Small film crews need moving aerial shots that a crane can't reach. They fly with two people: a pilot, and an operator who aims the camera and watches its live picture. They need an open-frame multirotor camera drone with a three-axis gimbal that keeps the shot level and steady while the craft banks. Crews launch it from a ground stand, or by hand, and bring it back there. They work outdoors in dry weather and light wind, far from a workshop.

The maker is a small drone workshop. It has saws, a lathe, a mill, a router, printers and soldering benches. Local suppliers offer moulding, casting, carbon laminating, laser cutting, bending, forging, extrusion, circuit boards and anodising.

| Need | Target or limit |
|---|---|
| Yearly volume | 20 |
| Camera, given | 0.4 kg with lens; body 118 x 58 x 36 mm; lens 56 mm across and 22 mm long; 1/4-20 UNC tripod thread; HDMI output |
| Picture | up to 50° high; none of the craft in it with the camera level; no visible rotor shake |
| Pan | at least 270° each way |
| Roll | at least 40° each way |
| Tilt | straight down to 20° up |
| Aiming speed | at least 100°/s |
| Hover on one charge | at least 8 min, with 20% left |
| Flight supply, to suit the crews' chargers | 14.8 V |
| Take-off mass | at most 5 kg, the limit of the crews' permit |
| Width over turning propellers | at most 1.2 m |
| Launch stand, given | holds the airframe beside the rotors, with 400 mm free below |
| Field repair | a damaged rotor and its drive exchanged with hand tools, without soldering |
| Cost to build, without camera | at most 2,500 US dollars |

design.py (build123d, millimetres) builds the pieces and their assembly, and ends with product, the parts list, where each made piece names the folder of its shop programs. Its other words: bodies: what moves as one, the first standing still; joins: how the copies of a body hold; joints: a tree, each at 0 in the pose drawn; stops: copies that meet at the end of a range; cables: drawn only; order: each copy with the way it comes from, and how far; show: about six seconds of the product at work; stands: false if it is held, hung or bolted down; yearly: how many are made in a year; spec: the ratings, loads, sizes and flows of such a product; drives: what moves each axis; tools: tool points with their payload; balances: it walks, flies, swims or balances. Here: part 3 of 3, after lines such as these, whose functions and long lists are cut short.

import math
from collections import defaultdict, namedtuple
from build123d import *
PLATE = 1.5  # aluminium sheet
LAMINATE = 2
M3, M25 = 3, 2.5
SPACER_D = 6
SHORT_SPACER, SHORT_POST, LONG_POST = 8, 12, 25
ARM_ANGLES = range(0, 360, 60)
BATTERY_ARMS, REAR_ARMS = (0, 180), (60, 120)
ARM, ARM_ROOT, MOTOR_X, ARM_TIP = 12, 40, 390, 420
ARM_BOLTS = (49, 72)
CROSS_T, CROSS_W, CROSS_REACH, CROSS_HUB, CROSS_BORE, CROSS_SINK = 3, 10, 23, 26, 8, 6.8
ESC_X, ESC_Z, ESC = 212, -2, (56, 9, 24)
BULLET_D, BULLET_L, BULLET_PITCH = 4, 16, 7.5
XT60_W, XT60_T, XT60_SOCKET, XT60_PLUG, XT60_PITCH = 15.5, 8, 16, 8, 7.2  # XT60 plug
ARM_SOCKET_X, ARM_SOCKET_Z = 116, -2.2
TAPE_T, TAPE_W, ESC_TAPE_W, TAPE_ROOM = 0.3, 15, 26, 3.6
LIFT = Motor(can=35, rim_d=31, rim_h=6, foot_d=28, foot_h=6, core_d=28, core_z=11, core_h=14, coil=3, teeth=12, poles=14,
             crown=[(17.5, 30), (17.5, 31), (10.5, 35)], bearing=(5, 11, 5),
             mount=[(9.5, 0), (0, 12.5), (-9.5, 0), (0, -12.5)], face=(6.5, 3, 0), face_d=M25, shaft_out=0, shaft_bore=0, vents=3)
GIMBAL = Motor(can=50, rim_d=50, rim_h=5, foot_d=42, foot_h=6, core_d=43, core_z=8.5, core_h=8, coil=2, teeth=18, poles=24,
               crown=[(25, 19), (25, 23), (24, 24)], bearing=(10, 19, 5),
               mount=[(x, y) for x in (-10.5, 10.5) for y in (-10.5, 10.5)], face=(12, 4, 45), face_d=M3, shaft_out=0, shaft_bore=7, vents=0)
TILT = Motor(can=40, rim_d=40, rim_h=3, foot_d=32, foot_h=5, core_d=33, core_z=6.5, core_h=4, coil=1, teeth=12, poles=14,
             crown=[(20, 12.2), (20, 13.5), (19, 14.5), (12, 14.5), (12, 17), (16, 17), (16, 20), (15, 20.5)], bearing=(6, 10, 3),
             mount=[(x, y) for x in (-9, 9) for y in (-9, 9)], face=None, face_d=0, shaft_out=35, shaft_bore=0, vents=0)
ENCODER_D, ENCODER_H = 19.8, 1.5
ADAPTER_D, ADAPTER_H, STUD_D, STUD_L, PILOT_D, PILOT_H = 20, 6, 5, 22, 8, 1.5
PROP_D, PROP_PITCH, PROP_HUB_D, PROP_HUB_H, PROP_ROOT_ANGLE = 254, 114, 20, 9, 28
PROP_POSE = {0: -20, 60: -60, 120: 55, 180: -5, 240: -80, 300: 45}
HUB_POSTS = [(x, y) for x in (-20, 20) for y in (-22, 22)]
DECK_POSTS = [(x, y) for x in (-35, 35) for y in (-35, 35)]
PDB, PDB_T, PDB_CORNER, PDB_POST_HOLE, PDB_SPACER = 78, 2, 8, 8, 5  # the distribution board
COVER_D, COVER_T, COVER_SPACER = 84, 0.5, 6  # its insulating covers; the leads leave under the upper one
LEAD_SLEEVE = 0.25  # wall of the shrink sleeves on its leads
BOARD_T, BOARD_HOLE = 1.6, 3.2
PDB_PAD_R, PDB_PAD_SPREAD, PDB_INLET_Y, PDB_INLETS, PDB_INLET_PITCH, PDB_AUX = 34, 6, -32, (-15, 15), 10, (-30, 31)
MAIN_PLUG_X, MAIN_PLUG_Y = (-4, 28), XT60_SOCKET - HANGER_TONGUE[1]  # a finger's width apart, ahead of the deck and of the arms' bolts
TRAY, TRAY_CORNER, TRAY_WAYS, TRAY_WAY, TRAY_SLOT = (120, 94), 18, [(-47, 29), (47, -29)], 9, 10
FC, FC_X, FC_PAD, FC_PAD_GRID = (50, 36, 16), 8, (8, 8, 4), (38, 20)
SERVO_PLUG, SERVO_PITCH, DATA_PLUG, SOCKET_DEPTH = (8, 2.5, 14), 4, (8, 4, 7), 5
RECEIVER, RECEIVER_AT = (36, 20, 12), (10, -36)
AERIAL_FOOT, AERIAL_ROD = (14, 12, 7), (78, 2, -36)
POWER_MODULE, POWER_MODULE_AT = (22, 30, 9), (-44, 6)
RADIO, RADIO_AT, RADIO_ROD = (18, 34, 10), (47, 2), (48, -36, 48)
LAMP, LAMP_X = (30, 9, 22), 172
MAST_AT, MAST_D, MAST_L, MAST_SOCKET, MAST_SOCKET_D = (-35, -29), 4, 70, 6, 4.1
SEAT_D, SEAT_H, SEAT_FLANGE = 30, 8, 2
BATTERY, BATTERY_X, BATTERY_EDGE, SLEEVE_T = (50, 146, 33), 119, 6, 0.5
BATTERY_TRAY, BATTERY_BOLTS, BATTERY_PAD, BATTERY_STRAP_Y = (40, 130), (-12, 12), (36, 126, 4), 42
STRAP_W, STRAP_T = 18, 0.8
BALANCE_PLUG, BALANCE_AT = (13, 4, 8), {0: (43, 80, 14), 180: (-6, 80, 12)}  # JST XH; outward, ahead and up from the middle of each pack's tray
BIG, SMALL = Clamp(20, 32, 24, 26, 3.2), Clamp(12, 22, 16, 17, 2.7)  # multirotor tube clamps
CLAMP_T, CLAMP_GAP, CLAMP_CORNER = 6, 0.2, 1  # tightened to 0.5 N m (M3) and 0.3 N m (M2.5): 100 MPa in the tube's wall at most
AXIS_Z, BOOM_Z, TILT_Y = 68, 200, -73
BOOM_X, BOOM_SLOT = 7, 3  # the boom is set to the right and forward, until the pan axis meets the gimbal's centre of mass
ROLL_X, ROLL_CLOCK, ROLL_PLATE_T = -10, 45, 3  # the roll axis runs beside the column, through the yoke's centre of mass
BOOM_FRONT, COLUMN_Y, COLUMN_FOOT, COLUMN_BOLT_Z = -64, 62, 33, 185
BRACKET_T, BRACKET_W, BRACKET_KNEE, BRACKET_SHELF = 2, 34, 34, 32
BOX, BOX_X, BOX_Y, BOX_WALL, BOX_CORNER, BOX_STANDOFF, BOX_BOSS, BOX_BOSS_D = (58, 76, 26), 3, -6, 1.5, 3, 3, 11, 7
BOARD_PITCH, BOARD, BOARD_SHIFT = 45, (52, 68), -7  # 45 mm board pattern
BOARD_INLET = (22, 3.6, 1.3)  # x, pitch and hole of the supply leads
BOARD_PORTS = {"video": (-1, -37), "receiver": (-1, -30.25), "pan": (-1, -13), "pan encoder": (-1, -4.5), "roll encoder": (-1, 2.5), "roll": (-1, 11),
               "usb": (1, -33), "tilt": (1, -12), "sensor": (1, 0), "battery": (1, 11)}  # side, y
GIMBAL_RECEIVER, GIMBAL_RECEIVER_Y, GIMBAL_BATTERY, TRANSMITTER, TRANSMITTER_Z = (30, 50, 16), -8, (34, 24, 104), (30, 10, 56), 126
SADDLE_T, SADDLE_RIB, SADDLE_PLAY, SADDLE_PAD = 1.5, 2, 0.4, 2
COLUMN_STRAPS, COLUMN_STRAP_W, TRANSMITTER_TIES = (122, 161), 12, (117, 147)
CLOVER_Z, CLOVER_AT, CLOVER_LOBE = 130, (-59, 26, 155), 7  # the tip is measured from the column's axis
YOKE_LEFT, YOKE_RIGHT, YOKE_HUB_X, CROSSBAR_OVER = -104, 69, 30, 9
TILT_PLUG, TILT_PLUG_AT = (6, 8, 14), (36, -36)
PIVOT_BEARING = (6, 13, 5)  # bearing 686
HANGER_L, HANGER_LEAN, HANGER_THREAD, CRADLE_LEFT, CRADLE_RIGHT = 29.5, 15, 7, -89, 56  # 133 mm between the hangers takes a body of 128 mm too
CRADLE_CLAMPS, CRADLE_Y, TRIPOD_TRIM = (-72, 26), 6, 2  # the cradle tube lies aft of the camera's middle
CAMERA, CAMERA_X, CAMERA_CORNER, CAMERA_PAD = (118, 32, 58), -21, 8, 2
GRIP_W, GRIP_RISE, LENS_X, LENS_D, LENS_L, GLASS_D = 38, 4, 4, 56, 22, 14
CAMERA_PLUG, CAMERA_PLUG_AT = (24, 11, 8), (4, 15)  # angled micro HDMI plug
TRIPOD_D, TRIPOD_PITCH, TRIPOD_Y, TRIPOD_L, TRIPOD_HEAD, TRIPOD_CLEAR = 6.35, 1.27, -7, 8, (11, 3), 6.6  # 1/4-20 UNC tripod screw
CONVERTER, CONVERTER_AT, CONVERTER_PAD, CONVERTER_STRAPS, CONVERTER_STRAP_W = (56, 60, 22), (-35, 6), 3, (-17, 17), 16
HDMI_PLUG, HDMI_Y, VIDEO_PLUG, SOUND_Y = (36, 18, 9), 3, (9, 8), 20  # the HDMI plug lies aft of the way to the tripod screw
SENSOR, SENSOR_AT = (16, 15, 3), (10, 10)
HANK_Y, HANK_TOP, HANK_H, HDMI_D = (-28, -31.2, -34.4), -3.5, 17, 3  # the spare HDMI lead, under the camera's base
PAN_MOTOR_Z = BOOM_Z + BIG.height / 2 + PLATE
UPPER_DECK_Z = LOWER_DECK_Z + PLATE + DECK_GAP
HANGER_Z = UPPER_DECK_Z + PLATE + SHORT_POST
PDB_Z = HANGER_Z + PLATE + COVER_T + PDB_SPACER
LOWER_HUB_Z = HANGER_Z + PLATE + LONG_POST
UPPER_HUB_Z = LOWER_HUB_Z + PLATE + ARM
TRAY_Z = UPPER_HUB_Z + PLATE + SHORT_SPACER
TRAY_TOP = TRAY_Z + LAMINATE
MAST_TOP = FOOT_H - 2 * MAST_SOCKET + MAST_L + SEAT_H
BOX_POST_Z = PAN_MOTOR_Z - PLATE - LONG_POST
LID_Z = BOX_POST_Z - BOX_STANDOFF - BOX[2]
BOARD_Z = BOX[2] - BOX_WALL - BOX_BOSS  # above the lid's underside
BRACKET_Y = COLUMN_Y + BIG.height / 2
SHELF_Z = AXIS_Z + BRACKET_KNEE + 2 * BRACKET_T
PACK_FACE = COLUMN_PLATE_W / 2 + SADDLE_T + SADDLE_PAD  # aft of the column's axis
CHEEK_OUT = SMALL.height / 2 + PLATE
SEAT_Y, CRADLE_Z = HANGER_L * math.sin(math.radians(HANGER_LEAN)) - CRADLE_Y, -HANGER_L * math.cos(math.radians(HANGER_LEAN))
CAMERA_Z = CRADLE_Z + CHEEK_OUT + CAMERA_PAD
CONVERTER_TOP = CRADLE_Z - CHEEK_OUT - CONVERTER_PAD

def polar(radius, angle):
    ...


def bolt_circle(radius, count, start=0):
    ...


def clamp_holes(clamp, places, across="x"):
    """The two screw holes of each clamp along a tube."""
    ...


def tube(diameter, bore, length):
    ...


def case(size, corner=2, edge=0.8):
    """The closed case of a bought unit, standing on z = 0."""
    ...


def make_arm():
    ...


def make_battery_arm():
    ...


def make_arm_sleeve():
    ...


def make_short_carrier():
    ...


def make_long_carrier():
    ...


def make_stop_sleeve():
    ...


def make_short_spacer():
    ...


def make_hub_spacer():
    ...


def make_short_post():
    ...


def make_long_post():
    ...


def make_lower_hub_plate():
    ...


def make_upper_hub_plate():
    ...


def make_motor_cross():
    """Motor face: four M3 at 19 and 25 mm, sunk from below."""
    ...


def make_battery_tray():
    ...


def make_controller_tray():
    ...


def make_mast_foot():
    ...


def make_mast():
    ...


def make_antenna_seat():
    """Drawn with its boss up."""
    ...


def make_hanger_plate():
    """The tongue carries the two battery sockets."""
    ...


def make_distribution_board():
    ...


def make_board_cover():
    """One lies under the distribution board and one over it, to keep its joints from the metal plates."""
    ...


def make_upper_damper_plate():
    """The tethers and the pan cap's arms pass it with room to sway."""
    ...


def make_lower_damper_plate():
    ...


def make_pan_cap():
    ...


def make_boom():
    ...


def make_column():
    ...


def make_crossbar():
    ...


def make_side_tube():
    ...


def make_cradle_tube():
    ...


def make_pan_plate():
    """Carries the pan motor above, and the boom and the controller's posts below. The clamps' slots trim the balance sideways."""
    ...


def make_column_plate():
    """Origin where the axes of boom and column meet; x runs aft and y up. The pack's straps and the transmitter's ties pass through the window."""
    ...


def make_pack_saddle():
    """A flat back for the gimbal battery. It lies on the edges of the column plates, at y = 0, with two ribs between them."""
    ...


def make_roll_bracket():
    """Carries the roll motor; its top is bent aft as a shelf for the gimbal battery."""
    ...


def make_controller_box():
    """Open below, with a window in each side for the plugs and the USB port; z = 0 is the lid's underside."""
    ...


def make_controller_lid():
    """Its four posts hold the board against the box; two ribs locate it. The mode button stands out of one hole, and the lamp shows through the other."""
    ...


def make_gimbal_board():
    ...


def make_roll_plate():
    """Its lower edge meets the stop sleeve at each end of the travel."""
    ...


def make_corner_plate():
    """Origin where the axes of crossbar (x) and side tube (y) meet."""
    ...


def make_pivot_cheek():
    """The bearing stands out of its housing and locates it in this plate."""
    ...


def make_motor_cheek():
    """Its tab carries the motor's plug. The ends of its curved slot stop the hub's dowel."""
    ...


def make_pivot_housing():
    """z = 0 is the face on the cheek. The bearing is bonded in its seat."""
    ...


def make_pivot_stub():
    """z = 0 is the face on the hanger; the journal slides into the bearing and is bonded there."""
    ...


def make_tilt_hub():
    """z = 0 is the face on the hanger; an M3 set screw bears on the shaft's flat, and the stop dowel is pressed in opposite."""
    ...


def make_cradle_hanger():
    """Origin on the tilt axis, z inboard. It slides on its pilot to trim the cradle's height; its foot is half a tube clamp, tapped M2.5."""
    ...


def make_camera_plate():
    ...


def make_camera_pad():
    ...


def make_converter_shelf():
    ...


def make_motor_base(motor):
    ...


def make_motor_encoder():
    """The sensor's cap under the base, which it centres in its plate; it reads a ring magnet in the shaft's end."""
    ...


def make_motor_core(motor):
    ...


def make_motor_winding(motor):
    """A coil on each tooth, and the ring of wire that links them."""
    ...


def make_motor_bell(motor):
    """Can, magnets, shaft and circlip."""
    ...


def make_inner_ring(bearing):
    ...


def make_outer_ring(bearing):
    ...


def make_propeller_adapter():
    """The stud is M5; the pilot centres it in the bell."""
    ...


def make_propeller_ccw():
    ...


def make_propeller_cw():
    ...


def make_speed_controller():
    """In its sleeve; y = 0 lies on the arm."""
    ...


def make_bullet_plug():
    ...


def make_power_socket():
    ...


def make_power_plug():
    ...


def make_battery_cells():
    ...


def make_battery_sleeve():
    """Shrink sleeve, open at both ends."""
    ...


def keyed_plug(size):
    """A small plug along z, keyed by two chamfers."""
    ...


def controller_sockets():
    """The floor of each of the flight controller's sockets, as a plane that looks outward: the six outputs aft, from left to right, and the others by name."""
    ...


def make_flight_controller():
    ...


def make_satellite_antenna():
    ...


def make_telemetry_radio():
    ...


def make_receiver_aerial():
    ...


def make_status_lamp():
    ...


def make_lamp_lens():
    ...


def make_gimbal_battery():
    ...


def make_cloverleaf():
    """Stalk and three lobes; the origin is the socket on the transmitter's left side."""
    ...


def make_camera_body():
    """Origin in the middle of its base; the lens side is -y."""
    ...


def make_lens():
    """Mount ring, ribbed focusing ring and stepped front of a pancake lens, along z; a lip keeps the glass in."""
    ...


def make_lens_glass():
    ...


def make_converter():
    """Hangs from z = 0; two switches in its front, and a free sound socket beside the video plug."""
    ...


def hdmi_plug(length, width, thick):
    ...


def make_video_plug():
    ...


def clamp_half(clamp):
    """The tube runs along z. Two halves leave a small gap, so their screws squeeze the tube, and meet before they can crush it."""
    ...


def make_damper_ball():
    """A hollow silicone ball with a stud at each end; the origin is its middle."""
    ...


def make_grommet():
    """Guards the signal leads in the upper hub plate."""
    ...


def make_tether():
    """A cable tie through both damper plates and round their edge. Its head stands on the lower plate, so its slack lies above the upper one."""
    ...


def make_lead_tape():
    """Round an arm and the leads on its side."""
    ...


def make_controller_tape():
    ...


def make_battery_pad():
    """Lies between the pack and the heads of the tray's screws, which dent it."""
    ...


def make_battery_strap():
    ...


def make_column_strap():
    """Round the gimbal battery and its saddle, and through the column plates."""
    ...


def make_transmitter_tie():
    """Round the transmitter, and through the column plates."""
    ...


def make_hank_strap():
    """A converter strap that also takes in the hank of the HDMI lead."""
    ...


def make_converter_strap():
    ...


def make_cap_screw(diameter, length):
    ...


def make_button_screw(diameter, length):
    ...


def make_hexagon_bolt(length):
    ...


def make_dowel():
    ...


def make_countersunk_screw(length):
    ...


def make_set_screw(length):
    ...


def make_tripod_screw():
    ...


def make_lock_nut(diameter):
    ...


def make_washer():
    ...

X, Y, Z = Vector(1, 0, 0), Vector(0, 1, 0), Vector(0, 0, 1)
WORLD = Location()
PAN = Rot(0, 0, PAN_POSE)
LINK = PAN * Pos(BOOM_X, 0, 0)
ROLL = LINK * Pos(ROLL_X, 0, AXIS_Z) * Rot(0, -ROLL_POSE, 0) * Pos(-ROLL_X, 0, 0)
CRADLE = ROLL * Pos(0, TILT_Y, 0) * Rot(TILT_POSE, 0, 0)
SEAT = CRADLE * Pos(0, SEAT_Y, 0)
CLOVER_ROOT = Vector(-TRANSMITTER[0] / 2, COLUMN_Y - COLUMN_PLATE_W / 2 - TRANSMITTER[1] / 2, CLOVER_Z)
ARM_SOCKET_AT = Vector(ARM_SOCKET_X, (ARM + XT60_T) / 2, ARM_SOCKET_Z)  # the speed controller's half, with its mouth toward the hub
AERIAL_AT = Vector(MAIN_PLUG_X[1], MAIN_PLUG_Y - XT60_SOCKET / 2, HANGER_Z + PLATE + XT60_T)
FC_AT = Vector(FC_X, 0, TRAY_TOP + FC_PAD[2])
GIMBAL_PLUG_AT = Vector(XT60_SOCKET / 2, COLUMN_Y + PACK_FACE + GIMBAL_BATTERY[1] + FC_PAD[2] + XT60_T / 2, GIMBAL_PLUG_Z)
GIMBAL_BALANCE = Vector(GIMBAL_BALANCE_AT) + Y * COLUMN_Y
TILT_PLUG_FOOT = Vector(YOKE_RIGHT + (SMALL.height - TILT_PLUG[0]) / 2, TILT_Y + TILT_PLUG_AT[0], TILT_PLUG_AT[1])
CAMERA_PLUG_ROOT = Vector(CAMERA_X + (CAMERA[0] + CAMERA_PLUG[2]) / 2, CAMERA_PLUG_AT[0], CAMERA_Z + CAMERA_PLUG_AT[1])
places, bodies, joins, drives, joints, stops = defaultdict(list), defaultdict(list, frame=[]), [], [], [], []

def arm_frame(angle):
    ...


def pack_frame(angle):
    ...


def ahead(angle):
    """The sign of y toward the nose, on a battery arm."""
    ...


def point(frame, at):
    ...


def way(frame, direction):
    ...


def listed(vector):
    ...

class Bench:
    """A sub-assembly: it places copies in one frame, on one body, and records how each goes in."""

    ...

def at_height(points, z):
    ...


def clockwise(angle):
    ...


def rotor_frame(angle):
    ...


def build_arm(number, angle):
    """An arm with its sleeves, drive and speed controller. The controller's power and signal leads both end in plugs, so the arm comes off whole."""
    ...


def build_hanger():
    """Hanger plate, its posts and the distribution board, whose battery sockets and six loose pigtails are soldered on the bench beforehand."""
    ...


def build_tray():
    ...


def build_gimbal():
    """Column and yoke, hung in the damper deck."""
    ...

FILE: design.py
def build_craft():
    craft = Bench("craft")
    craft.put("Lower hub plate", (0, 0, LOWER_HUB_Z))
    for number, angle in enumerate(ARM_ANGLES, 1):
        craft.mount(build_arm(number, angle), Z)
    craft.put_all("Hub spacer", at_height(HUB_POSTS, LOWER_HUB_Z + PLATE))
    craft.put("Upper hub plate", (0, 0, UPPER_HUB_Z))
    for angle in ARM_ANGLES:
        craft.frame = arm_frame(angle)
        craft.put_all("Cap screw M3x20", [(x, 0, -ARM / 2 - PLATE) for x in ARM_BOLTS], -Z)  # from below, so that an arm comes off under the tray
        craft.put_all("Lock nut M3", [(x, 0, ARM / 2 + PLATE) for x in ARM_BOLTS])
    craft.frame = WORLD
    craft.put("Grommet", (0, 0, UPPER_HUB_Z), join=["Upper hub plate-1", "snap"])
    craft.mount(build_hanger(), -Z)
    for angle in ARM_ANGLES:
        craft.frame = arm_frame(angle)
        craft.put("Power plug", ARM_SOCKET_AT - X * XT60_SOCKET, -X, -X, -Z, travel=XT60_PLUG + 2)  # the board's pigtail
    craft.frame = WORLD
    craft.put_all("Short spacer", at_height(HUB_POSTS, UPPER_HUB_Z + PLATE))
    craft.mount(build_tray(), Z)
    craft.put_all("Cap screw M3x35", at_height(HUB_POSTS, TRAY_TOP))
    pads = craft.put_all("Foam pad", [(FC_X + a * FC_PAD_GRID[0] / 2, b * FC_PAD_GRID[1] / 2, TRAY_TOP) for a in (-1, 1) for b in (-1, 1)])
    controller = craft.put("Flight controller", FC_AT)
    joins.extend([pad, other, "glue"] for pad in pads for other in ("Controller tray-1", controller))
    outputs, ports = controller_sockets()
    for piece, sockets in (("Servo plug", outputs), ("Data plug", ports.values())):
        for socket in sockets:
            craft.frame = Pos(FC_AT) * socket.location
            plug, craft.frame = craft.place(piece, (0, 0, 0)), WORLD
            craft.step([plug], path=[socket.z_dir * (SOCKET_DEPTH + 0.5), Z * 20])
    for angle in BATTERY_ARMS:
        craft.frame = pack_frame(angle)
        tray = craft.put("Battery tray", (0, 0, 0))
        craft.put_all("Button screw M3x20", [(x, 0, LAMINATE) for x in BATTERY_BOLTS])
        craft.put_all("Lock nut M3", [(x, 0, -ARM) for x in BATTERY_BOLTS], -Z)
        craft.put("Battery pad", (0, 0, LAMINATE), join=[tray, "glue"])
        sleeve = craft.place("Battery", (0, 0, LAMINATE + BATTERY_PAD[2]))
        x, y, z = BALANCE_AT[angle]
        balance = craft.place("Balance plug", (x, ahead(angle) * y, z), X * math.copysign(1, x), Z)
        craft.step([sleeve, craft.place("Battery cells", (0, 0, LAMINATE + BATTERY_PAD[2])), balance], path=[X * 25, Z * 50])
        for y in (-BATTERY_STRAP_Y, BATTERY_STRAP_Y):
            craft.wind("Battery strap", (0, y, 0), -Y, X, [sleeve, tray])
    craft.frame = WORLD
    craft.mount(build_gimbal(), -Z)
    for x, y in DECK_POSTS:
        craft.step([craft.place("Cap screw M3x8", (x, y, UPPER_DECK_Z), -Z)], path=[Z * -30, X * 4 * x])
    for number, angle in enumerate(ARM_ANGLES, 1):
        craft.frame, craft.body = rotor_frame(angle) * Pos(0, 0, LIFT.crown[-1][1] + ADAPTER_H), f"rotor {number}"
        craft.put("Propeller CW" if clockwise(angle) else "Propeller CCW", (0, 0, 0), x=Vector(*polar(1, PROP_POSE[angle])))
        craft.put("Washer M5", (0, 0, PROP_HUB_H))
        craft.put("Lock nut M5", (0, 0, PROP_HUB_H + 1))
    craft.frame, craft.body = WORLD, "frame"
    craft.put_all("Power plug", [(x, MAIN_PLUG_Y - XT60_SOCKET, HANGER_Z + PLATE + XT60_T / 2) for x in MAIN_PLUG_X], -Y, travel=XT60_PLUG + 2)
    return craft


order = build_craft().steps

# ---------------------------------------------------------------- cables
# Flight rail, 14.8 V, 44 A hovering and 120 A at most: two packs in parallel, 12 AWG leads and an XT60 plug each (the hard stop),
#   the distribution board, then 16 AWG pairs through an XT60 to each 30 A speed controller, and three phase leads to its motor.
#   From the main sockets to the board, and from there to the arms' plugs, the leads wear shrink sleeves against the plates' edges.
#   This rail has no fuse, whose blowing would drop the craft; the power module's alarm and the telemetry call the craft back to its stand before the cells run flat.
# 5 V rail, 3 A: the power module, fed through a 3 A fuse on the distribution board, supplies the flight controller, and through it receiver, telemetry radio,
#   satellite antenna and lamp. Each speed controller's signal lead ends in a servo plug in the flight controller's back; disarming by radio stops all six.
# Gimbal rail, 11.1 V, 3.4 A at most: the pack on the column, an XT60 plug, the gimbal board with its 4 A fuse. Its three bridges drive pan, roll and tilt; it supplies the
#   inertial sensor (3.3 V), the operator's receiver (5 V) and the video transmitter, whose 5 V outlet feeds the converter by a core beside the video coax.
#   An absolute encoder (3.3 V, pulse width) in each large motor gives the angles of pan and roll. The board is tuned by USB through the box's right window.
#   Both large stators and their encoders turn with the column, so no cable crosses the pan joint. The camera has its own cell.

cables = []
FRAMES = {"frame": WORLD, "pan": LINK, "roll": ROLL, "tilt": SEAT}
RED, DARK, GREY, PALE = "#b01830 rubber", "#18181c rubber", "#70748a rubber", "#c8c8d0 rubber"


def on(body, *points, frame=None):
    return [(body, point(frame or FRAMES[body], p)) for p in points]


def cable(diameter, finish, route, start=None, end=None):
    """A smooth lead through (body, point); start and end give its way at the terminals."""
    legs = [(b[1] - a[1]).normalized() for a, b in zip(route, route[1:])]
    ways = [start or legs[0], *((a + b).normalized() for a, b in zip(legs, legs[1:])), end or legs[-1]]
    cables.append({"d": diameter, "finish": finish, "through": [[body, listed(p), listed(w)] for (body, p), w in zip(route, ways)]})


def plug_end(socket, plug):
    """Where a lead leaves a plug in the flight controller."""
    return FC_AT + socket.origin + socket.z_dir * plug[2]


def wire_arm(angle):
    frame, side = arm_frame(angle), ARM / 2
    along, pad_z = way(frame, X), PDB_Z + PDB_T + 1.4 + LEAD_SLEEVE
    arm = lambda *points: on("frame", *points, frame=frame)
    hub = lambda radius, turn, z: on("frame", (*polar(radius, angle + turn), z))
    for k, colour in ((-1, PALE), (0, GREY), (1, DARK)):
        run, exit_way = (side + 1.4, 2.6 * k), Vector(*polar(1, 10 * k - 48))
        motor = Vector(MOTOR_X, 0, side + CROSS_T + LIFT.rim_h / 2) + exit_way * (LIFT.rim_d / 2)
        cable(2.5, colour, arm((ESC_X + ESC[0] / 2 + BULLET_L, side + 3.5, ESC_Z + k * BULLET_PITCH), (271, *run), (288, *run), (338, *run), (361, *run),
                             (376 + 3 * k, side + 3.5, k - 11), (391 + 3 * k, 6, -26 - 2 * k), (407 + 3 * k, -6, -29 - 2 * k), (418 + 3 * k, k - 22, -15),
                             (414 + 3 * k, k - 26, 3), motor), along, way(frame, -exit_way))
    for k, colour in ((-1, RED), (1, DARK)):
        pole = (ARM_SOCKET_AT.Y, ARM_SOCKET_Z + k * XT60_PITCH / 2)
        run = (side + 1.6, 1.5 * k - 0.4)
        cable(2.8, colour, arm((ESC_X - ESC[0] / 2, side + 4, ESC_Z + 3 * k), (158, *run), (137, *run), (ARM_SOCKET_X, *pole)), -along, -along)
        turn = 30 + k * PDB_PAD_SPREAD
        cable(2.8 + 2 * LEAD_SLEEVE, colour, arm((ARM_SOCKET_X - XT60_SOCKET - XT60_PLUG, *pole), (76, 13 + k, 2 * k - 0.5), (60, 22 + 3 * k, k - 2)) + hub(53, turn - k, LOWER_HUB_Z - 4)
              + hub(45, turn, pad_z + 3) + hub(PDB_PAD_R, turn, pad_z), -along, -Vector(*polar(1, angle + turn)))
    # The signal lead rises through the grommet, runs aft under the tray, and comes up through its slot
    output = (180, 240, 120, 60, 300, 0).index(angle)
    plug, lane = plug_end(controller_sockets()[0][output], SERVO_PLUG), 2 * output - 5
    cable(1.3, DARK, arm((ESC_X - ESC[0] / 2, side + 2, 4), (158, side + 1, 3.8), (145, side + 0.9, 3.8), (135, side + 1.4, 3.8), (119, 15.4, 3.5), (90, 15.4, 4), (66, 8.5, 4), (42, 8, 2))
          + hub(27, 0, UPPER_HUB_Z - 6) + hub(11, 0, UPPER_HUB_Z - 6) + hub(4, 0, UPPER_HUB_Z + 1)
          + on("frame", (lane, 8, TRAY_Z - 2.5), (lane + 2, 24, TRAY_Z - 3), (plug.X, 37, TRAY_Z), (plug.X, 35, plug.Z - 2), plug), -along, -Y)


def wire_hub():
    deck, plug_z, pad_z = TRAY_TOP, HANGER_Z + PLATE + XT60_T / 2, PDB_Z + PDB_T + 2 + LEAD_SLEEVE
    arches = {(180, RED): [(-72, -94, 334), (-28, -101, 328), (-5, -108, 309), (2, -113, 274)], (180, DARK): [(-76, -93, 328), (-34, -97, 320), (-12, -103, 302), (-7, -110, 273)],
              (0, RED): [(88, -93, 328), (52, -102, 316), (32, -109, 297), (31, -113, 273)], (0, DARK): [(84, -91, 322), (48, -95, 309), (26, -102, 292), (24, -110, 272)]}
    for angle, plug_x, inlet_x in zip((180, 0), MAIN_PLUG_X, PDB_INLETS):
        on_pack, front, floor = lambda *points: on("frame", *points, frame=pack_frame(angle)), ahead(angle), LAMINATE + BATTERY_PAD[2]
        for k, colour in ((1, RED), (-1, DARK)):
            pole, inlet = plug_x + k * XT60_PITCH / 2, inlet_x + k * PDB_INLET_PITCH / 2
            cable(4, colour, on_pack((-12, front * BATTERY[1] / 2, floor + BATTERY[2] * 0.6 + 2.5 * k))
                  + on("frame", *arches[angle, colour], (pole, MAIN_PLUG_Y - XT60_SOCKET - XT60_PLUG, plug_z)), -Y, Y)
            cable(4 + 2 * LEAD_SLEEVE, colour, on("frame", (pole, MAIN_PLUG_Y, plug_z), (inlet, -PDB / 2 - 6, pad_z), (inlet, PDB_INLET_Y, pad_z)), Y, Y)
        x, y, z = BALANCE_AT[angle]
        cable(2.4, PALE, on_pack((14, front * BATTERY[1] / 2, floor + BATTERY[2] / 2), ((x + 14) / 2, front * (y + 3), z + 4), (x, front * y, z)), -Y,
              way(pack_frame(angle), X * math.copysign(1, x)))
    (left_x, left_y), (right_x, right_y) = TRAY_WAYS
    (px, py), (rx, ry), (radio_x, radio_y) = POWER_MODULE_AT, RECEIVER_AT, RADIO_AT
    port = {name: plug_end(socket, DATA_PLUG) for name, socket in controller_sockets()[1].items()}
    cable(2.4, RED, on("frame", (*PDB_AUX, PDB_Z + PDB_T), (-40, 31, LOWER_HUB_Z - 4), (left_x, left_y, UPPER_HUB_Z), (left_x, left_y, deck + 11),
                       (left_x + 1, left_y - 8, deck + 19), (px, py + 7, deck + POWER_MODULE[2])), Z, -Z)
    cable(2.4, RED, on("frame", (px + POWER_MODULE[0] / 2, py - 4, deck + 5), port["power"]), X, X)
    cable(2, DARK, on("frame", (radio_x, radio_y + RADIO[1] / 2, deck + 6), ((radio_x + port["radio"].X) / 2, 30, deck + 8), port["radio"]), Y, -Y)
    cable(2, DARK, on("frame", (rx - RECEIVER[0] / 2, ry - 2, deck + 7), (rx - RECEIVER[0] / 2 - 8, ry + 4, deck + 8), port["receiver"]), -X, Y)
    (mx, my), puck = MAST_AT, deck + MAST_TOP
    cable(2.2, DARK, on("frame", (mx, my + SEAT_D / 2 + 2, puck), (mx, my + 13, puck - 6), (mx, my + 6, puck - 11), (mx, my + 3.6, puck - 22), (mx, my + 3.6, deck + 44), (mx, my + 4, deck + 30),
                        (mx + 3, my + 12, deck + 16), port["antenna"]), -Z, X)
    cable(1.4, DARK, on("frame", (rx + RECEIVER[0] / 2, ry, deck + 8), (right_x - 7, right_y - 3, deck + 8), (right_x - 1, right_y - 2, deck - 1), (right_x - 1, right_y - 2, LOWER_HUB_Z),
                        (47, -50, LOWER_HUB_Z - 14), (44, -68, AERIAL_AT.Z + 2), AERIAL_AT + Vector(AERIAL_FOOT[0] / 2, 4, 3)), X, -X)
    lamp = arm_frame(0)
    cable(2.2, DARK, on("frame", port["lamp"], (31, -24, deck + 11), (right_x - 6, right_y + 3, deck + 12), (right_x + 1.5, right_y + 1, deck + 2), (right_x + 1.5, right_y + 1, LOWER_HUB_Z + 2),
                        (62, -26, LOWER_HUB_Z - 12), (98, -20, LOWER_HUB_Z - 21), (140, -17, LOWER_HUB_Z - 27), (163, -13, LOWER_HUB_Z - 14))
          + on("frame", (LAMP_X - 8, -(ARM + LAMP[1]) / 2, ESC_Z - LAMP[2] / 2), frame=lamp), -Y, way(lamp, Z))

def wire_gimbal():
    right, aft = way(PAN, X), way(PAN, Y)
    z, box_x, pack_y, top = LID_Z + BOARD_Z - BOARD_T - 2.5, BOX_X - BOOM_X, COLUMN_Y + PACK_FACE + GIMBAL_BATTERY[1] / 2, SHELF_Z + GIMBAL_BATTERY[2]
    port = {name: Vector(box_x + side * BOARD[0] / 2, y, z) for name, (side, y) in BOARD_PORTS.items()}
    for k, colour in ((-1, DARK), (1, RED)):
        pole = GIMBAL_PLUG_AT + Z * (k * XT60_PITCH / 2)
        cable(2.8, colour, on("pan", (-6, pack_y + 2 + 2 * k, top), (-15, pack_y + 10 + k, top + 8 - 1.5 * k), (-32, pack_y + 17 - k, top + 3 - 2 * k),
                              (-47 + 2 * k, pack_y + 25 - k, top - 18), (-41 + 2 * k, pole.Y + 4, pole.Z + 14), pole - X * (XT60_SOCKET + XT60_PLUG)), Z, right)
        x, y = box_x + BOARD_INLET[0], port["battery"].Y + k * BOARD_INLET[1] / 2
        cable(1.8, colour, on("pan", pole, (22 - k, pack_y + 11, pole.Z + 5), (23 - k, COLUMN_Y + 9, pole.Z + 6), (26, 44, pole.Z + 4), (33, 27 + k, z - 18), (33, y + 1, z - 6),
                              (26, y, z - 1.5), (x, y, z + 2.5)), right, Z)
    cable(2.2, PALE, on("pan", (-12, pack_y - 2, top), (-19, pack_y + 6, top + 5), (-25, pack_y + 14, top - 5), (GIMBAL_BALANCE.X, GIMBAL_BALANCE.Y, top - 18), GIMBAL_BALANCE), Z, -Z)
    y = port["pan"].Y
    cable(2.4, DARK, on("pan", port["pan"], (-41, y, z + 10), (-44, y + 4, PAN_MOTOR_Z - 9), (-BOOM_X - GIMBAL.can / 2, 0, PAN_MOTOR_Z + 2.5)), -right, right)
    y = port["pan encoder"].Y
    cable(1.6, GREY, on("pan", port["pan encoder"], (-37, y, z + 8), (-33, y + 2, BOX_POST_Z + 6), (-18, 0, BOOM_Z + 3), (-BOOM_X - 7, 0, PAN_MOTOR_Z - ENCODER_H)), -right, Z)
    y = port["receiver"].Y
    cable(1.8, GREY, on("pan", port["receiver"], (-38, y, z - 8), (-32, y + 2, LID_Z - 7), (box_x - GIMBAL_RECEIVER[0] / 2, y + 4, LID_Z - 8)), -right, right)
    y = port["roll encoder"].Y
    cable(1.6, GREY, on("pan", port["roll encoder"], (-43, y + 10, z - 5), (-36, 42, z - 14), (-22, COLUMN_Y - 6, z - 30), (-19, COLUMN_Y - 6, AXIS_Z + 14),
                        (ROLL_X - 6, BRACKET_Y + BRACKET_T - ENCODER_H, AXIS_Z)), -right, aft)
    y = port["roll"].Y
    cable(2.4, DARK, on("pan", port["roll"], (-39, y + 10, z - 2), (-34, 44, z - 8), (-21, COLUMN_Y, z - 22), (-21, COLUMN_Y + 8, AXIS_Z + 58), (-33, BRACKET_Y, AXIS_Z + 34),
                        (ROLL_X - GIMBAL.can / 2 * 0.7, BRACKET_Y + BRACKET_T + 2.5, AXIS_Z + GIMBAL.can / 2 * 0.715)), -right, way(PAN, (0.7, 0, -0.7)))
    y, face = port["video"].Y, CLOVER_ROOT.Y - TRANSMITTER[1] / 2
    for k, colour in ((-1, RED), (1, DARK)):
        cable(1.6, colour, on("pan", port["video"] + Y * k, (-37 + k, y + k, z - 10), (-30 + k, y + 14, LID_Z - 18), (-17 + k, 12, CLOVER_Z + 2), (-5 + k, face, CLOVER_Z)), -right, aft)

    # What crosses the roll joint passes through its axis in front of the column, and only twists there.
    y, plug_top = port["tilt"].Y, TILT_PLUG_FOOT + Z * TILT_PLUG[2]
    cable(2.2, DARK, on("pan", port["tilt"], (33, y + 2, z - 12), (26, 8, z - 38), (10, 28, AXIS_Z + 40), (ROLL_X, 39, AXIS_Z))
          + on("roll", (16, 41, -20), (55, 31, -14), (YOKE_RIGHT + 2, 7, -10), (plug_top.X, plug_top.Y + 14, -16), plug_top), right, way(ROLL, -Z))
    rim = Vector(YOKE_RIGHT + CHEEK_OUT + SHORT_SPACER + 1.5, TILT_Y + 0.3 * TILT.can, -0.4 * TILT.can)
    cable(2.2, DARK, on("roll", TILT_PLUG_FOOT, TILT_PLUG_FOOT + Vector(2, -9, -9), (rim.X - 3, rim.Y + 5, -33), rim), way(ROLL, -Z), way(ROLL, (0, -0.6, 0.8)))
    # A loose turn round the hub gives the sensor's lead its slack in tilt.
    y, (sx, sy), turn_x = port["sensor"].Y, SENSOR_AT, CRADLE_RIGHT + 4
    cable(2, RED, on("pan", port["sensor"], (33, y + 3, z - 12), (25, 16, z - 42), (11, 25, AXIS_Z + 36), (ROLL_X, 34, AXIS_Z))
          + on("roll", (14, 33, -17), (48, 5, -6), (turn_x - 1, -20, 0), (turn_x - 1, TILT_Y + 25, 1), (turn_x, TILT_Y + 5, 17))
          + on("tilt", (turn_x, -12, 12), (turn_x, -17, -4), (CRADLE_RIGHT - 1, -13, -22), frame=CRADLE)
          + on("tilt", (CRADLE_RIGHT - 8, -5, CONVERTER_TOP + 1), (38, CRADLE_Y - 1, CONVERTER_TOP), (sx + SENSOR[0] / 2, CRADLE_Y, CRADLE_Z - CHEEK_OUT - 1.5)), right, way(SEAT, -X))
    (cx, cy), middle = CONVERTER_AT, CONVERTER_TOP - CONVERTER[2] / 2
    for k, colour in ((-1, DARK), (1, RED)):
        route = (on("tilt", (cx - CONVERTER[0] / 2 - VIDEO_PLUG[1], cy, middle), (-80, cy + 6, middle + 1), (-82, 28, middle + 8), (-60, 41, middle + 10), (0, 42, middle + 8),
                    (26, 42, middle - 2))
                 + on("roll", (46, 19, -70), (62, 51, -42), (50, 55, -16), (14, 46, -14)) + on("pan", (ROLL_X, 44, AXIS_Z), (ROLL_X, CLOVER_ROOT.Y, TRANSMITTER_Z - TRANSMITTER[2] / 2)))
        cable(1.3, colour, [(body, p + aft * (0.7 * k)) for body, p in route], way(SEAT, -X), Z)

    # The spare length of the HDMI lead is hanked under the lens.
    hank, upper = [], CAMERA_Z + HANK_TOP
    lower, plug_y = upper - HANK_H, cy + HDMI_Y
    for y in HANK_Y:
        hank += [(36, y, upper - 1), (24, y, upper), (-38, y, upper), (-50, y, upper - 1), (-60, y, (upper + lower) / 2),
                 (-50, y, lower), (-38, y, lower), (24, y, lower), (36, y, lower), (46, y - 1.6, (upper + lower) / 2)]
    cable(HDMI_D, DARK, on("tilt", CAMERA_PLUG_ROOT - Y * CAMERA_PLUG[0], (45, HANK_Y[0], upper + 9), *hank[:-1], (50, -29, lower - 4), (56, -12, middle - 2),
                           (46, plug_y - 2, middle - 1), (cx + CONVERTER[0] / 2 + HDMI_PLUG[0], plug_y, middle)), way(SEAT, -Y), way(SEAT, -X))


for arm_angle in ARM_ANGLES:
    wire_arm(arm_angle)
wire_hub()
wire_gimbal()

# ---------------------------------------------------------------- assembly

if __name__ == "__main__":
    def copies(piece, shape):
        return [place * shape for place in places[piece]]

    small_clamp, lead_tape, controller_tape, ball = clamp_half(SMALL), make_lead_tape(), make_controller_tape(), make_damper_ball()
    assembly = Compound(children=[
        *copies("Arm", make_arm()),  # Arm
        *copies("Battery arm", make_battery_arm()),  # Battery arm
        *copies("Arm sleeve", make_arm_sleeve()),  # Arm sleeve
        *copies("Short carrier", make_short_carrier()),  # Short carrier
        *copies("Long carrier", make_long_carrier()),  # Long carrier
        *copies("Lower hub plate", make_lower_hub_plate()),  # Lower hub plate
        *copies("Upper hub plate", make_upper_hub_plate()),  # Upper hub plate
        *copies("Hub spacer", make_hub_spacer()),  # Hub spacer
        *copies("Short spacer", make_short_spacer()),  # Short spacer
        *copies("Short post", make_short_post()),  # Short post
        *copies("Long post", make_long_post()),  # Long post
        *copies("Motor cross", make_motor_cross()),  # Motor cross
        *copies("Battery tray", make_battery_tray()),  # Battery tray
        *copies("Controller tray", make_controller_tray()),  # Controller tray
        *copies("Mast foot", make_mast_foot()),  # Mast foot
        *copies("Mast", make_mast()),  # Mast
        *copies("Antenna seat", make_antenna_seat()),  # Antenna seat
        *copies("Hanger plate", make_hanger_plate()),  # Hanger plate
        *copies("Distribution board", make_distribution_board()),  # Distribution board
        *copies("Board cover", make_board_cover()),  # Board cover
        *copies("Upper damper plate", make_upper_damper_plate()),  # Upper damper plate
        *copies("Lower damper plate", make_lower_damper_plate()),  # Lower damper plate
        *copies("Pan cap", make_pan_cap()),  # Pan cap
        *copies("Pan plate", make_pan_plate()),  # Pan plate
        *copies("Boom", make_boom()),  # Boom
        *copies("Column", make_column()),  # Column
        *copies("Column plate", make_column_plate()),  # Column plate
        *copies("Pack saddle", make_pack_saddle()),  # Pack saddle
        *copies("Controller box", make_controller_box()),  # Controller box
        *copies("Controller lid", make_controller_lid()),  # Controller lid
        *copies("Gimbal board", make_gimbal_board()),  # Gimbal board
        *copies("Roll bracket", make_roll_bracket()),  # Roll bracket
        *copies("Roll plate", make_roll_plate()),  # Roll plate
        *copies("Stop sleeve", make_stop_sleeve()),  # Stop sleeve
        *copies("Crossbar", make_crossbar()),  # Crossbar
        *copies("Side tube", make_side_tube()),  # Side tube
        *copies("Corner plate", make_corner_plate()),  # Corner plate
        *copies("Pivot cheek", make_pivot_cheek()),  # Pivot cheek
        *copies("Motor cheek", make_motor_cheek()),  # Motor cheek
        *copies("Pivot housing", make_pivot_housing()),  # Pivot housing
        *copies("Pivot stub", make_pivot_stub()),  # Pivot stub
        *copies("Tilt hub", make_tilt_hub()),  # Tilt hub
        *copies("Cradle hanger", make_cradle_hanger()),  # Cradle hanger
        *copies("Cradle tube", make_cradle_tube()),  # Cradle tube
        *copies("Camera plate", make_camera_plate()),  # Camera plate
        *copies("Camera pad", make_camera_pad()),  # Camera pad
        *copies("Converter shelf", make_converter_shelf()),  # Converter shelf
        *copies("Lift motor base", make_motor_base(LIFT)),  # Lift motor base
        *copies("Lift motor core", make_motor_core(LIFT)),  # Lift motor core
        *copies("Lift motor winding", make_motor_winding(LIFT)),  # Lift motor winding
        *copies("Lift motor bell", make_motor_bell(LIFT)),  # Lift motor bell
        *copies("Lift bearing outer", make_outer_ring(LIFT.bearing)),  # Lift bearing outer
        *copies("Lift bearing inner", make_inner_ring(LIFT.bearing)),  # Lift bearing inner
        *copies("Gimbal motor base", make_motor_base(GIMBAL)),  # Gimbal motor base
        *copies("Gimbal motor core", make_motor_core(GIMBAL)),  # Gimbal motor core
        *copies("Gimbal motor winding", make_motor_winding(GIMBAL)),  # Gimbal motor winding
        *copies("Gimbal motor bell", make_motor_bell(GIMBAL)),  # Gimbal motor bell
        *copies("Gimbal motor encoder", make_motor_encoder()),  # Gimbal motor encoder
        *copies("Gimbal bearing outer", make_outer_ring(GIMBAL.bearing)),  # Gimbal bearing outer
        *copies("Gimbal bearing inner", make_inner_ring(GIMBAL.bearing)),  # Gimbal bearing inner
        *copies("Tilt motor base", make_motor_base(TILT)),  # Tilt motor base
        *copies("Tilt motor core", make_motor_core(TILT)),  # Tilt motor core
        *copies("Tilt motor winding", make_motor_winding(TILT)),  # Tilt motor winding
        *copies("Tilt motor bell", make_motor_bell(TILT)),  # Tilt motor bell
        *copies("Tilt bearing outer", make_outer_ring(TILT.bearing)),  # Tilt bearing outer
        *copies("Tilt bearing inner", make_inner_ring(TILT.bearing)),  # Tilt bearing inner
        *copies("Pivot bearing outer", make_outer_ring(PIVOT_BEARING)),  # Pivot bearing outer
        *copies("Pivot bearing inner", make_inner_ring(PIVOT_BEARING)),  # Pivot bearing inner
        *copies("Large clamp", clamp_half(BIG)),  # Large clamp
        *copies("Large tapped clamp", clamp_half(BIG._replace(hole=M3))),  # Large tapped clamp
        *copies("Small clamp", small_clamp),  # Small clamp
        *copies("Corner clamp", small_clamp),  # Corner clamp
        *copies("Small tapped clamp", clamp_half(SMALL._replace(hole=M25))),  # Small tapped clamp
        *copies("Propeller adapter", make_propeller_adapter()),  # Propeller adapter
        *copies("Propeller CW", make_propeller_cw()),  # Propeller CW
        *copies("Propeller CCW", make_propeller_ccw()),  # Propeller CCW
        *copies("Speed controller", make_speed_controller()),  # Speed controller
        *copies("Bullet plug", make_bullet_plug()),  # Bullet plug
        *copies("Power socket", make_power_socket()),  # Power socket
        *copies("Power plug", make_power_plug()),  # Power plug
        *copies("Battery", make_battery_sleeve()),  # Battery
        *copies("Battery cells", make_battery_cells()),  # Battery cells
        *copies("Balance plug", keyed_plug(BALANCE_PLUG)),  # Balance plug
        *copies("Flight controller", make_flight_controller()),  # Flight controller
        *copies("Servo plug", keyed_plug(SERVO_PLUG)),  # Servo plug
        *copies("Data plug", keyed_plug(DATA_PLUG)),  # Data plug
        *copies("Satellite antenna", make_satellite_antenna()),  # Satellite antenna
        *copies("Receiver", case(RECEIVER)),  # Receiver
        *copies("Receiver aerial", make_receiver_aerial()),  # Receiver aerial
        *copies("Tilt motor plug", case(TILT_PLUG, corner=1, edge=0)),  # Tilt motor plug
        *copies("Power module", case(POWER_MODULE)),  # Power module
        *copies("Telemetry radio", make_telemetry_radio()),  # Telemetry radio
        *copies("Status lamp", make_status_lamp()),  # Status lamp
        *copies("Lamp lens", make_lamp_lens()),  # Lamp lens
        *copies("Gimbal battery", make_gimbal_battery()),  # Gimbal battery
        *copies("Gimbal balance plug", keyed_plug((BALANCE_PLUG[0] - 2.5, *BALANCE_PLUG[1:]))),  # Gimbal balance plug
        *copies("Gimbal receiver", case(GIMBAL_RECEIVER)),  # Gimbal receiver
        *copies("Video transmitter", case(TRANSMITTER, corner=1)),  # Video transmitter
        *copies("Cloverleaf", make_cloverleaf()),  # Cloverleaf
        *copies("Inertial sensor", case(SENSOR)),  # Inertial sensor
        *copies("Camera", make_camera_body()),  # Camera
        *copies("Lens", make_lens()),  # Lens
        *copies("Lens glass", make_lens_glass()),  # Lens glass
        *copies("Camera plug", hdmi_plug(*CAMERA_PLUG)),  # Camera plug
        *copies("Converter", make_converter()),  # Converter
        *copies("HDMI plug", hdmi_plug(*HDMI_PLUG)),  # HDMI plug
        *copies("Video plug", make_video_plug()),  # Video plug
        *copies("Yellow damper", ball),  # Yellow damper
        *copies("Blue damper", ball),  # Blue damper
        *copies("Grommet", make_grommet()),  # Grommet
        *copies("Tether", make_tether()),  # Tether
        *copies("Transmitter tie", make_transmitter_tie()),  # Transmitter tie
        *copies("Black lead tape", lead_tape),  # Black lead tape
        *copies("Red lead tape", lead_tape),  # Red lead tape
        *copies("Black controller tape", controller_tape),  # Black controller tape
        *copies("Red controller tape", controller_tape),  # Red controller tape
        *copies("Battery strap", make_battery_strap()),  # Battery strap
        *copies("Column strap", make_column_strap()),  # Column strap
        *copies("Converter strap", make_converter_strap()),  # Converter strap
        *copies("Hank strap", make_hank_strap()),  # Hank strap
        *copies("Foam pad", case(FC_PAD, corner=1, edge=0)),  # Foam pad
        *copies("Battery pad", make_battery_pad()),  # Battery pad
        *copies("Saddle pad", case((GIMBAL_BATTERY[0] - 4, GIMBAL_BATTERY[2] - 4, SADDLE_PAD), edge=0)),  # Saddle pad
        *copies("Converter pad", case((CONVERTER[0] - 4, CONVERTER[1] - 4, CONVERTER_PAD), edge=0)),  # Converter pad
        *copies("Board spacer", tube(SPACER_D, BOARD_HOLE, PDB_SPACER)),  # Board spacer
        *copies("Cover spacer", tube(SPACER_D, BOARD_HOLE, COVER_SPACER)),  # Cover spacer
        *copies("Cap screw M2.5x6", make_cap_screw(M25, 6)),  # Cap screw M2.5x6
        *copies("Cap screw M2.5x8", make_cap_screw(M25, 8)),  # Cap screw M2.5x8
        *copies("Cap screw M2.5x12", make_cap_screw(M25, 12)),  # Cap screw M2.5x12
        *copies("Cap screw M3x6", make_cap_screw(M3, 6)),  # Cap screw M3x6
        *copies("Cap screw M3x8", make_cap_screw(M3, 8)),  # Cap screw M3x8
        *copies("Cap screw M3x10", make_cap_screw(M3, 10)),  # Cap screw M3x10
        *copies("Cap screw M3x14", make_cap_screw(M3, 14)),  # Cap screw M3x14
        *copies("Cap screw M3x18", make_cap_screw(M3, 18)),  # Cap screw M3x18
        *copies("Cap screw M3x20", make_cap_screw(M3, 20)),  # Cap screw M3x20
        *copies("Cap screw M3x35", make_cap_screw(M3, 35)),  # Cap screw M3x35
        *copies("Button screw M2.5x6", make_button_screw(M25, 6)),  # Button screw M2.5x6
        *copies("Button screw M2.5x5", make_button_screw(M25, 5)),  # Button screw M2.5x5
        *copies("Button screw M3x6", make_button_screw(M3, 6)),  # Button screw M3x6
        *copies("Button screw M2.5x25", make_button_screw(M25, 25)),  # Button screw M2.5x25
        *copies("Button screw M3x8", make_button_screw(M3, 8)),  # Button screw M3x8
        *copies("Button screw M3x20", make_button_screw(M3, 20)),  # Button screw M3x20
        *copies("Button screw M3x35", make_button_screw(M3, 35)),  # Button screw M3x35
        *copies("Hexagon bolt M3x18", make_hexagon_bolt(18)),  # Hexagon bolt M3x18
        *copies("Dowel 3x20", make_dowel()),  # Dowel 3x20
        *copies("Countersunk screw M3x8", make_countersunk_screw(8)),  # Countersunk screw M3x8
        *copies("Set screw M3x6", make_set_screw(6)),  # Set screw M3x6
        *copies("Tripod screw", make_tripod_screw()),  # Tripod screw
        *copies("Lock nut M2.5", make_lock_nut(M25)),  # Lock nut M2.5
        *copies("Lock nut M3", make_lock_nut(M3)),  # Lock nut M3
        *copies("Lock nut M5", make_lock_nut(STUD_D)),  # Lock nut M5
        *copies("Washer M5", make_washer()),  # Washer M5
    ])


# ---------------------------------------------------------------- product

BLACK, BRIGHT = "black anodised", "aluminium"
BAR, SECTION, SHEET, PHENOLIC = "aluminium 6061-T6", "aluminium 6063-T6", "aluminium 5052-H32", "phenolic laminate"
THREAD_PITCH = {M25: 0.45, M3: 0.5, STUD_D: 0.8}


def made(material, finish, *names):
    return {name: {"folder": name.lower().replace(" ", "_"), "material": material, "finish": finish} for name in names}


def bought(title, finish, grams, material="ABS", **more):
    return {"bought": title, "finish": finish, "material": material, "grams": grams, **more}


def tapped(points, diameter, start, end):
    return [{"male": False, "d": diameter, "pitch": THREAD_PITCH[diameter], "from": [x, y, start], "to": [x, y, end]} for x, y in points]


def tube_clamp(clamp, finish, grams, thread=None):
    threads = [{"male": False, "d": thread, "pitch": THREAD_PITCH[thread], "from": [x, clamp.height / 2, 0], "to": [x, CLAMP_GAP / 2, 0]} for x, _ in clamp_holes(clamp, [0]) if thread]
    return bought(f"multirotor tube clamp {clamp.bore} mm, {'tapped' if thread else 'plain'} half, {finish}", finish, grams, BAR, threads=threads)


def motor_pieces(name, motor, title, base_finish, grams):
    base, core, winding, bell = grams
    face = tapped(bolt_circle(*motor.face), motor.face_d, motor.crown[-1][1], motor.crown[0][1]) if motor.face else []
    return {f"{name} motor base": bought(title, base_finish, base, "aluminium 7075-T6", threads=tapped(motor.mount, M3, 0, motor.foot_h)),
            f"{name} motor core": bought(title, "steel", core, "electrical steel M270-35A"),
            f"{name} motor winding": bought(title, "copper", winding, "copper"),
            f"{name} motor bell": bought(title, "black paint", bell, "mild steel S235", threads=face),
            f"{name} bearing outer": bought(title, "steel", round(0.0035 * motor.bearing[2] * (motor.bearing[1] ** 2 - motor.bearing[0] ** 2), 1), "bearing steel 100Cr6"),
            f"{name} bearing inner": bought(title, "steel", round(0.0014 * motor.bearing[2] * (motor.bearing[1] ** 2 - motor.bearing[0] ** 2), 1), "bearing steel 100Cr6")}


STANDARDS = {"Cap screw": "ISO4762", "Button screw": "ISO7380", "Countersunk screw": "ISO10642", "Set screw": "ISO4026", "Hexagon bolt": "ISO4017",
             "Lock nut": "ISO10511", "Washer": "ISO7089", "Dowel": "ISO2338"}
GIMBAL_MOTOR_NAME = "brushless gimbal motor 5024 38 rpm/V 12 V 12 W with 10 mm hollow shaft and absolute encoder"
GIMBAL_PACK_NAME = "lithium polymer pack 3S 11.1 V 2200 mAh with balance lead"
ESC_NAME = "brushless speed controller 30 A 14.8 V with 3.5 mm bullet plugs"
PACK_NAME = "lithium polymer pack 4S 14.8 V 5000 mAh 30C with balance lead"
CAMERA_NAME = "pocket cinema camera with 14 mm pancake lens, its own cell and an angled HDMI lead"
CONVERTER_NAME = "HDMI to analogue video converter 5 V with its plugs"
TRANSMITTER_NAME = "video transmitter 5.8 GHz 200 mW 12 V with 5 V outlet and cloverleaf antenna"
LAMP_NAME = "status lamp LED module 5 V"

pieces = {
    **made(BAR, BRIGHT, "Arm", "Battery arm"),
    **made(SECTION, BLACK, "Boom", "Column", "Crossbar", "Side tube", "Cradle tube"),
    **made(SHEET, BRIGHT, "Lower hub plate", "Upper hub plate"),
    **made(SHEET, BLACK, "Roll bracket"),
    **made(BAR, BRIGHT, "Arm sleeve", "Stop sleeve", "Hub spacer", "Short spacer", "Short post", "Long post", "Antenna seat"),
    **made(BAR, BLACK, "Motor cross", "Mast foot", "Mast", "Hanger plate", "Upper damper plate", "Pan cap", "Pan plate", "Column plate", "Roll plate", "Corner plate",
           "Pivot cheek", "Motor cheek", "Pivot housing", "Tilt hub", "Cradle hanger", "Camera plate", "Converter shelf"),
    **made(BAR, "#4c5a70 anodised", "Lower damper plate"),
    **made("stainless steel 303", "stainless steel", "Pivot stub"),
    **made(PHENOLIC, "#2a2d33 plastic", "Battery tray", "Controller tray"),
    **made("PA12", "white plastic", "Controller box", "Controller lid", "Short carrier", "Long carrier"),
    **made("PA12", "black plastic", "Pack saddle"),
    **made("rubber", "black rubber", "Camera pad"),
    **made("FR4", "black plastic", "Distribution board", "Board cover"),
    **made("FR4", "green plastic", "Gimbal board"),
    **motor_pieces("Lift", LIFT, "brushless outrunner motor 3535 850 rpm/V 14.8 V 300 W", BLACK, (11, 27, 19, 34)),
    **motor_pieces("Gimbal", GIMBAL, GIMBAL_MOTOR_NAME, BLACK, (21, 27, 20, 43)),
    "Gimbal motor encoder": bought(GIMBAL_MOTOR_NAME, "black plastic", 1),
    **motor_pieces("Tilt", TILT, "brushless gimbal motor 4020 60 rpm/V 12 V 12 W with 6 mm shaft", BRIGHT, (12, 12, 9, 40)),
    "Pivot bearing outer": {"bought": "BEARING 686"},
    "Pivot bearing inner": {"bought": "BEARING 686"},
    "Large clamp": tube_clamp(BIG, BLACK, 3.1),
    "Large tapped clamp": tube_clamp(BIG, BLACK, 3.2, M3),
    "Small clamp": tube_clamp(SMALL, BLACK, 1.7),
    "Small tapped clamp": tube_clamp(SMALL, BLACK, 1.7, M25),
    "Corner clamp": tube_clamp(SMALL, BRIGHT, 1.7),
    "Propeller adapter": bought("bolt-on propeller adapter M5 for 35 mm outrunners", BLACK, 5.8, BAR,
                                threads=[{"male": True, "d": STUD_D, "pitch": THREAD_PITCH[STUD_D], "from": [0, 0, ADAPTER_H + STUD_L], "to": [0, 0, ADAPTER_H + 2]}]),
    "Propeller CW": bought("propeller 10 x 4.5 inch, clockwise", "#22262c plastic", 12, "PA6-GF30"),
    "Propeller CCW": bought("propeller 10 x 4.5 inch, anticlockwise", "#22262c plastic", 12, "PA6-GF30"),
    "Speed controller": bought(ESC_NAME, "#d5dbe2 plastic", 25),
    "Bullet plug": bought(ESC_NAME, "black plastic", 1),
    "Power socket": bought("XT60 connector pair 60 A", "#e0b020 plastic", 3.5, "PA6"),
    "Power plug": bought("XT60 connector pair 60 A", "#e0b020 plastic", 3.5, "PA6"),
    "Battery": bought(PACK_NAME, "#141a38 plastic", 8, "PVC"),
    "Battery cells": bought(PACK_NAME, "#d9cfc8 plastic", 442),
    "Balance plug": bought(PACK_NAME, "white plastic", 0.3, "PA6"),
    "Flight controller": bought("flight controller 5 V with gyros, accelerometers and barometer", "#25252b plastic", 27),
    "Servo plug": bought("three-pole servo plug 2.54 mm, keyed", "black plastic", 0.3, "PA6"),
    "Data plug": bought("four-pole signal plug, keyed", "white plastic", 0.2, "PA6"),
    "Satellite antenna": bought("satellite receiver with compass 5 V", "#2c2c34 plastic", 22),
    "Receiver": bought("radio control receiver 2.4 GHz 5 V", "black plastic", 10),
    "Receiver aerial": bought("sleeved aerial 2.4 GHz with adhesive foot", "black plastic", 3),
    "Tilt motor plug": bought("three-pole wire-to-wire plug pair, keyed, 3 A", "white plastic", 0.8, "PA6"),
    "Power module": bought("power module 14.8 V to 5 V 3 A with voltage sensor and low-battery alarm", "dark grey plastic", 15),
    "Telemetry radio": bought("telemetry radio 915 MHz 5 V with rod antenna", "black plastic", 16),
    "Status lamp": bought(LAMP_NAME, "#2c2c30 plastic", 11),
    "Lamp lens": bought(LAMP_NAME, "white plastic", 0.2, "PC"),
    "Gimbal battery": bought(GIMBAL_PACK_NAME, "#d8bc28 plastic", 165),
    "Gimbal balance plug": bought(GIMBAL_PACK_NAME, "white plastic", 0.3, "PA6"),
    "Gimbal receiver": bought("radio control receiver 2.4 GHz 5 V for the camera operator", "#1c2024 plastic", 15),
    "Video transmitter": bought(TRANSMITTER_NAME, "#b8b4b0 plastic", 24),
    "Cloverleaf": bought(TRANSMITTER_NAME, "#3a302c plastic", 5, "copper"),
    "Inertial sensor": bought("inertial sensor module MPU-6050 3.3 V", "black plastic", 2),
    "Camera": bought(CAMERA_NAME, "#17181c plastic", 345, threads=[{"male": False, "d": TRIPOD_D, "pitch": TRIPOD_PITCH, "from": [LENS_X - CAMERA_X, TRIPOD_Y, 0], "to": [LENS_X - CAMERA_X, TRIPOD_Y, TRIPOD_L - 1]}]),
    "Lens": bought(CAMERA_NAME, "#202024 plastic", 54),
    "Lens glass": bought(CAMERA_NAME, "#1c2438 plastic", 1, "glass"),
    "Camera plug": bought(CAMERA_NAME, "#2a2826 plastic", 2),
    "Converter": bought(CONVERTER_NAME, "#dfe0ea plastic", 38),
    "HDMI plug": bought(CONVERTER_NAME, "#2a2826 plastic", 8),
    "Video plug": bought(CONVERTER_NAME, "#c0203a plastic", 2),
    "Yellow damper": bought("gimbal damper ball 19 mm, soft", "#e2c414 rubber", 1.6, "silicone"),
    "Blue damper": bought("gimbal damper ball 19 mm, firm", "#27468f rubber", 1.6, "silicone"),
    "Grommet": bought("rubber grommet 15 mm for a 20 mm hole in 1.5 mm sheet", "black rubber", 1.5, "rubber"),
    **{name: bought("cable tie 2.5 mm", "black plastic", 0.2, "PA6", flexible=True) for name in ("Tether", "Transmitter tie")},
    **{f"{colour} {use} tape": bought(f"{colour.lower()} PVC tape {width} mm", finish, 0.4, "PVC", flexible=True)
       for colour, finish in (("Black", "#222328 plastic"), ("Red", "#9c3446 plastic")) for use, width in (("lead", TAPE_W), ("controller", ESC_TAPE_W))},
    **{f"{use} strap": bought(f"hook and loop strap {width} mm", "black fabric", 2, "fabric")
       for use, width in (("Battery", STRAP_W), ("Column", COLUMN_STRAP_W), ("Converter", CONVERTER_STRAP_W), ("Hank", CONVERTER_STRAP_W))},
    "Foam pad": bought("self-adhesive foam pad 8 x 8 x 4", "dark grey foam", 0.1, "foam"),
    "Battery pad": bought("self-adhesive foam pad 36 x 126 x 4", "dark grey foam", 2, "foam"),
    "Saddle pad": bought("self-adhesive foam pad 30 x 100 x 2", "dark grey foam", 0.7, "foam"),
    "Converter pad": bought("self-adhesive foam pad 52 x 56 x 3", "dark grey foam", 1, "foam"),
    "Board spacer": bought("nylon spacer 3.2 x 6 x 5", "white plastic", 0.2, "PA6"),
    "Cover spacer": bought("nylon spacer 3.2 x 6 x 6", "white plastic", 0.2, "PA6"),
    "Tripod screw": bought("camera screw 1/4-20 UNC x 8", "stainless steel", 4, "stainless steel 304", threads=[{"male": True, "d": TRIPOD_D, "pitch": TRIPOD_PITCH, "from": [0, 0, 0], "to": [0, 0, -TRIPOD_L]}]),
    **{name: {"bought": f"{STANDARDS[kind]} {size}"} for name in places for kind, _, size in [name.rpartition(" ")] if kind in STANDARDS},
}


def flying(turns, **gimbal):
    return {**{f"rotor {n}": 360 * turns for n in range(1, len(ARM_ANGLES) + 1)}, **gimbal}


product = {
    "name": "Camera hexacopter with three-axis gimbal",
    "yearly": 20,
    "pieces": pieces,
    "bodies": bodies,
    # Screws without a lock nut are set with medium threadlocker, and self-adhesive pads count as glue
    "joins": joins,
    "joints": joints,
    "stops": stops,
    "drives": drives,
    "tools": [{"on": "Camera plate-1", "at": listed(point(CRADLE, (ROLL_X, 0, 0))), "payload_kg": 0.4}],
    "balances": True,
    "stands": False,  # it has no legs; between flights its arms lie in the crew's launch stand, which is ground equipment
    "cables": cables,
    "order": order,
    "show": [
        {"move": flying(3, pan=-60, tilt=-30), "seconds": 1.3, "steady": True},
        {"move": flying(6, pan=0, tilt=-82), "seconds": 1.3, "steady": True},
        {"move": flying(9, pan=77, tilt=25, roll=30), "seconds": 1.3, "steady": True},
        {"move": flying(12, pan=40, tilt=0, roll=-35), "seconds": 1.3, "steady": True},
        {"move": flying(15, pan=0, tilt=0, roll=0), "seconds": 1.3, "steady": True},
    ],
    "spec": {"grams": 3800, "volts": 14.8},
}
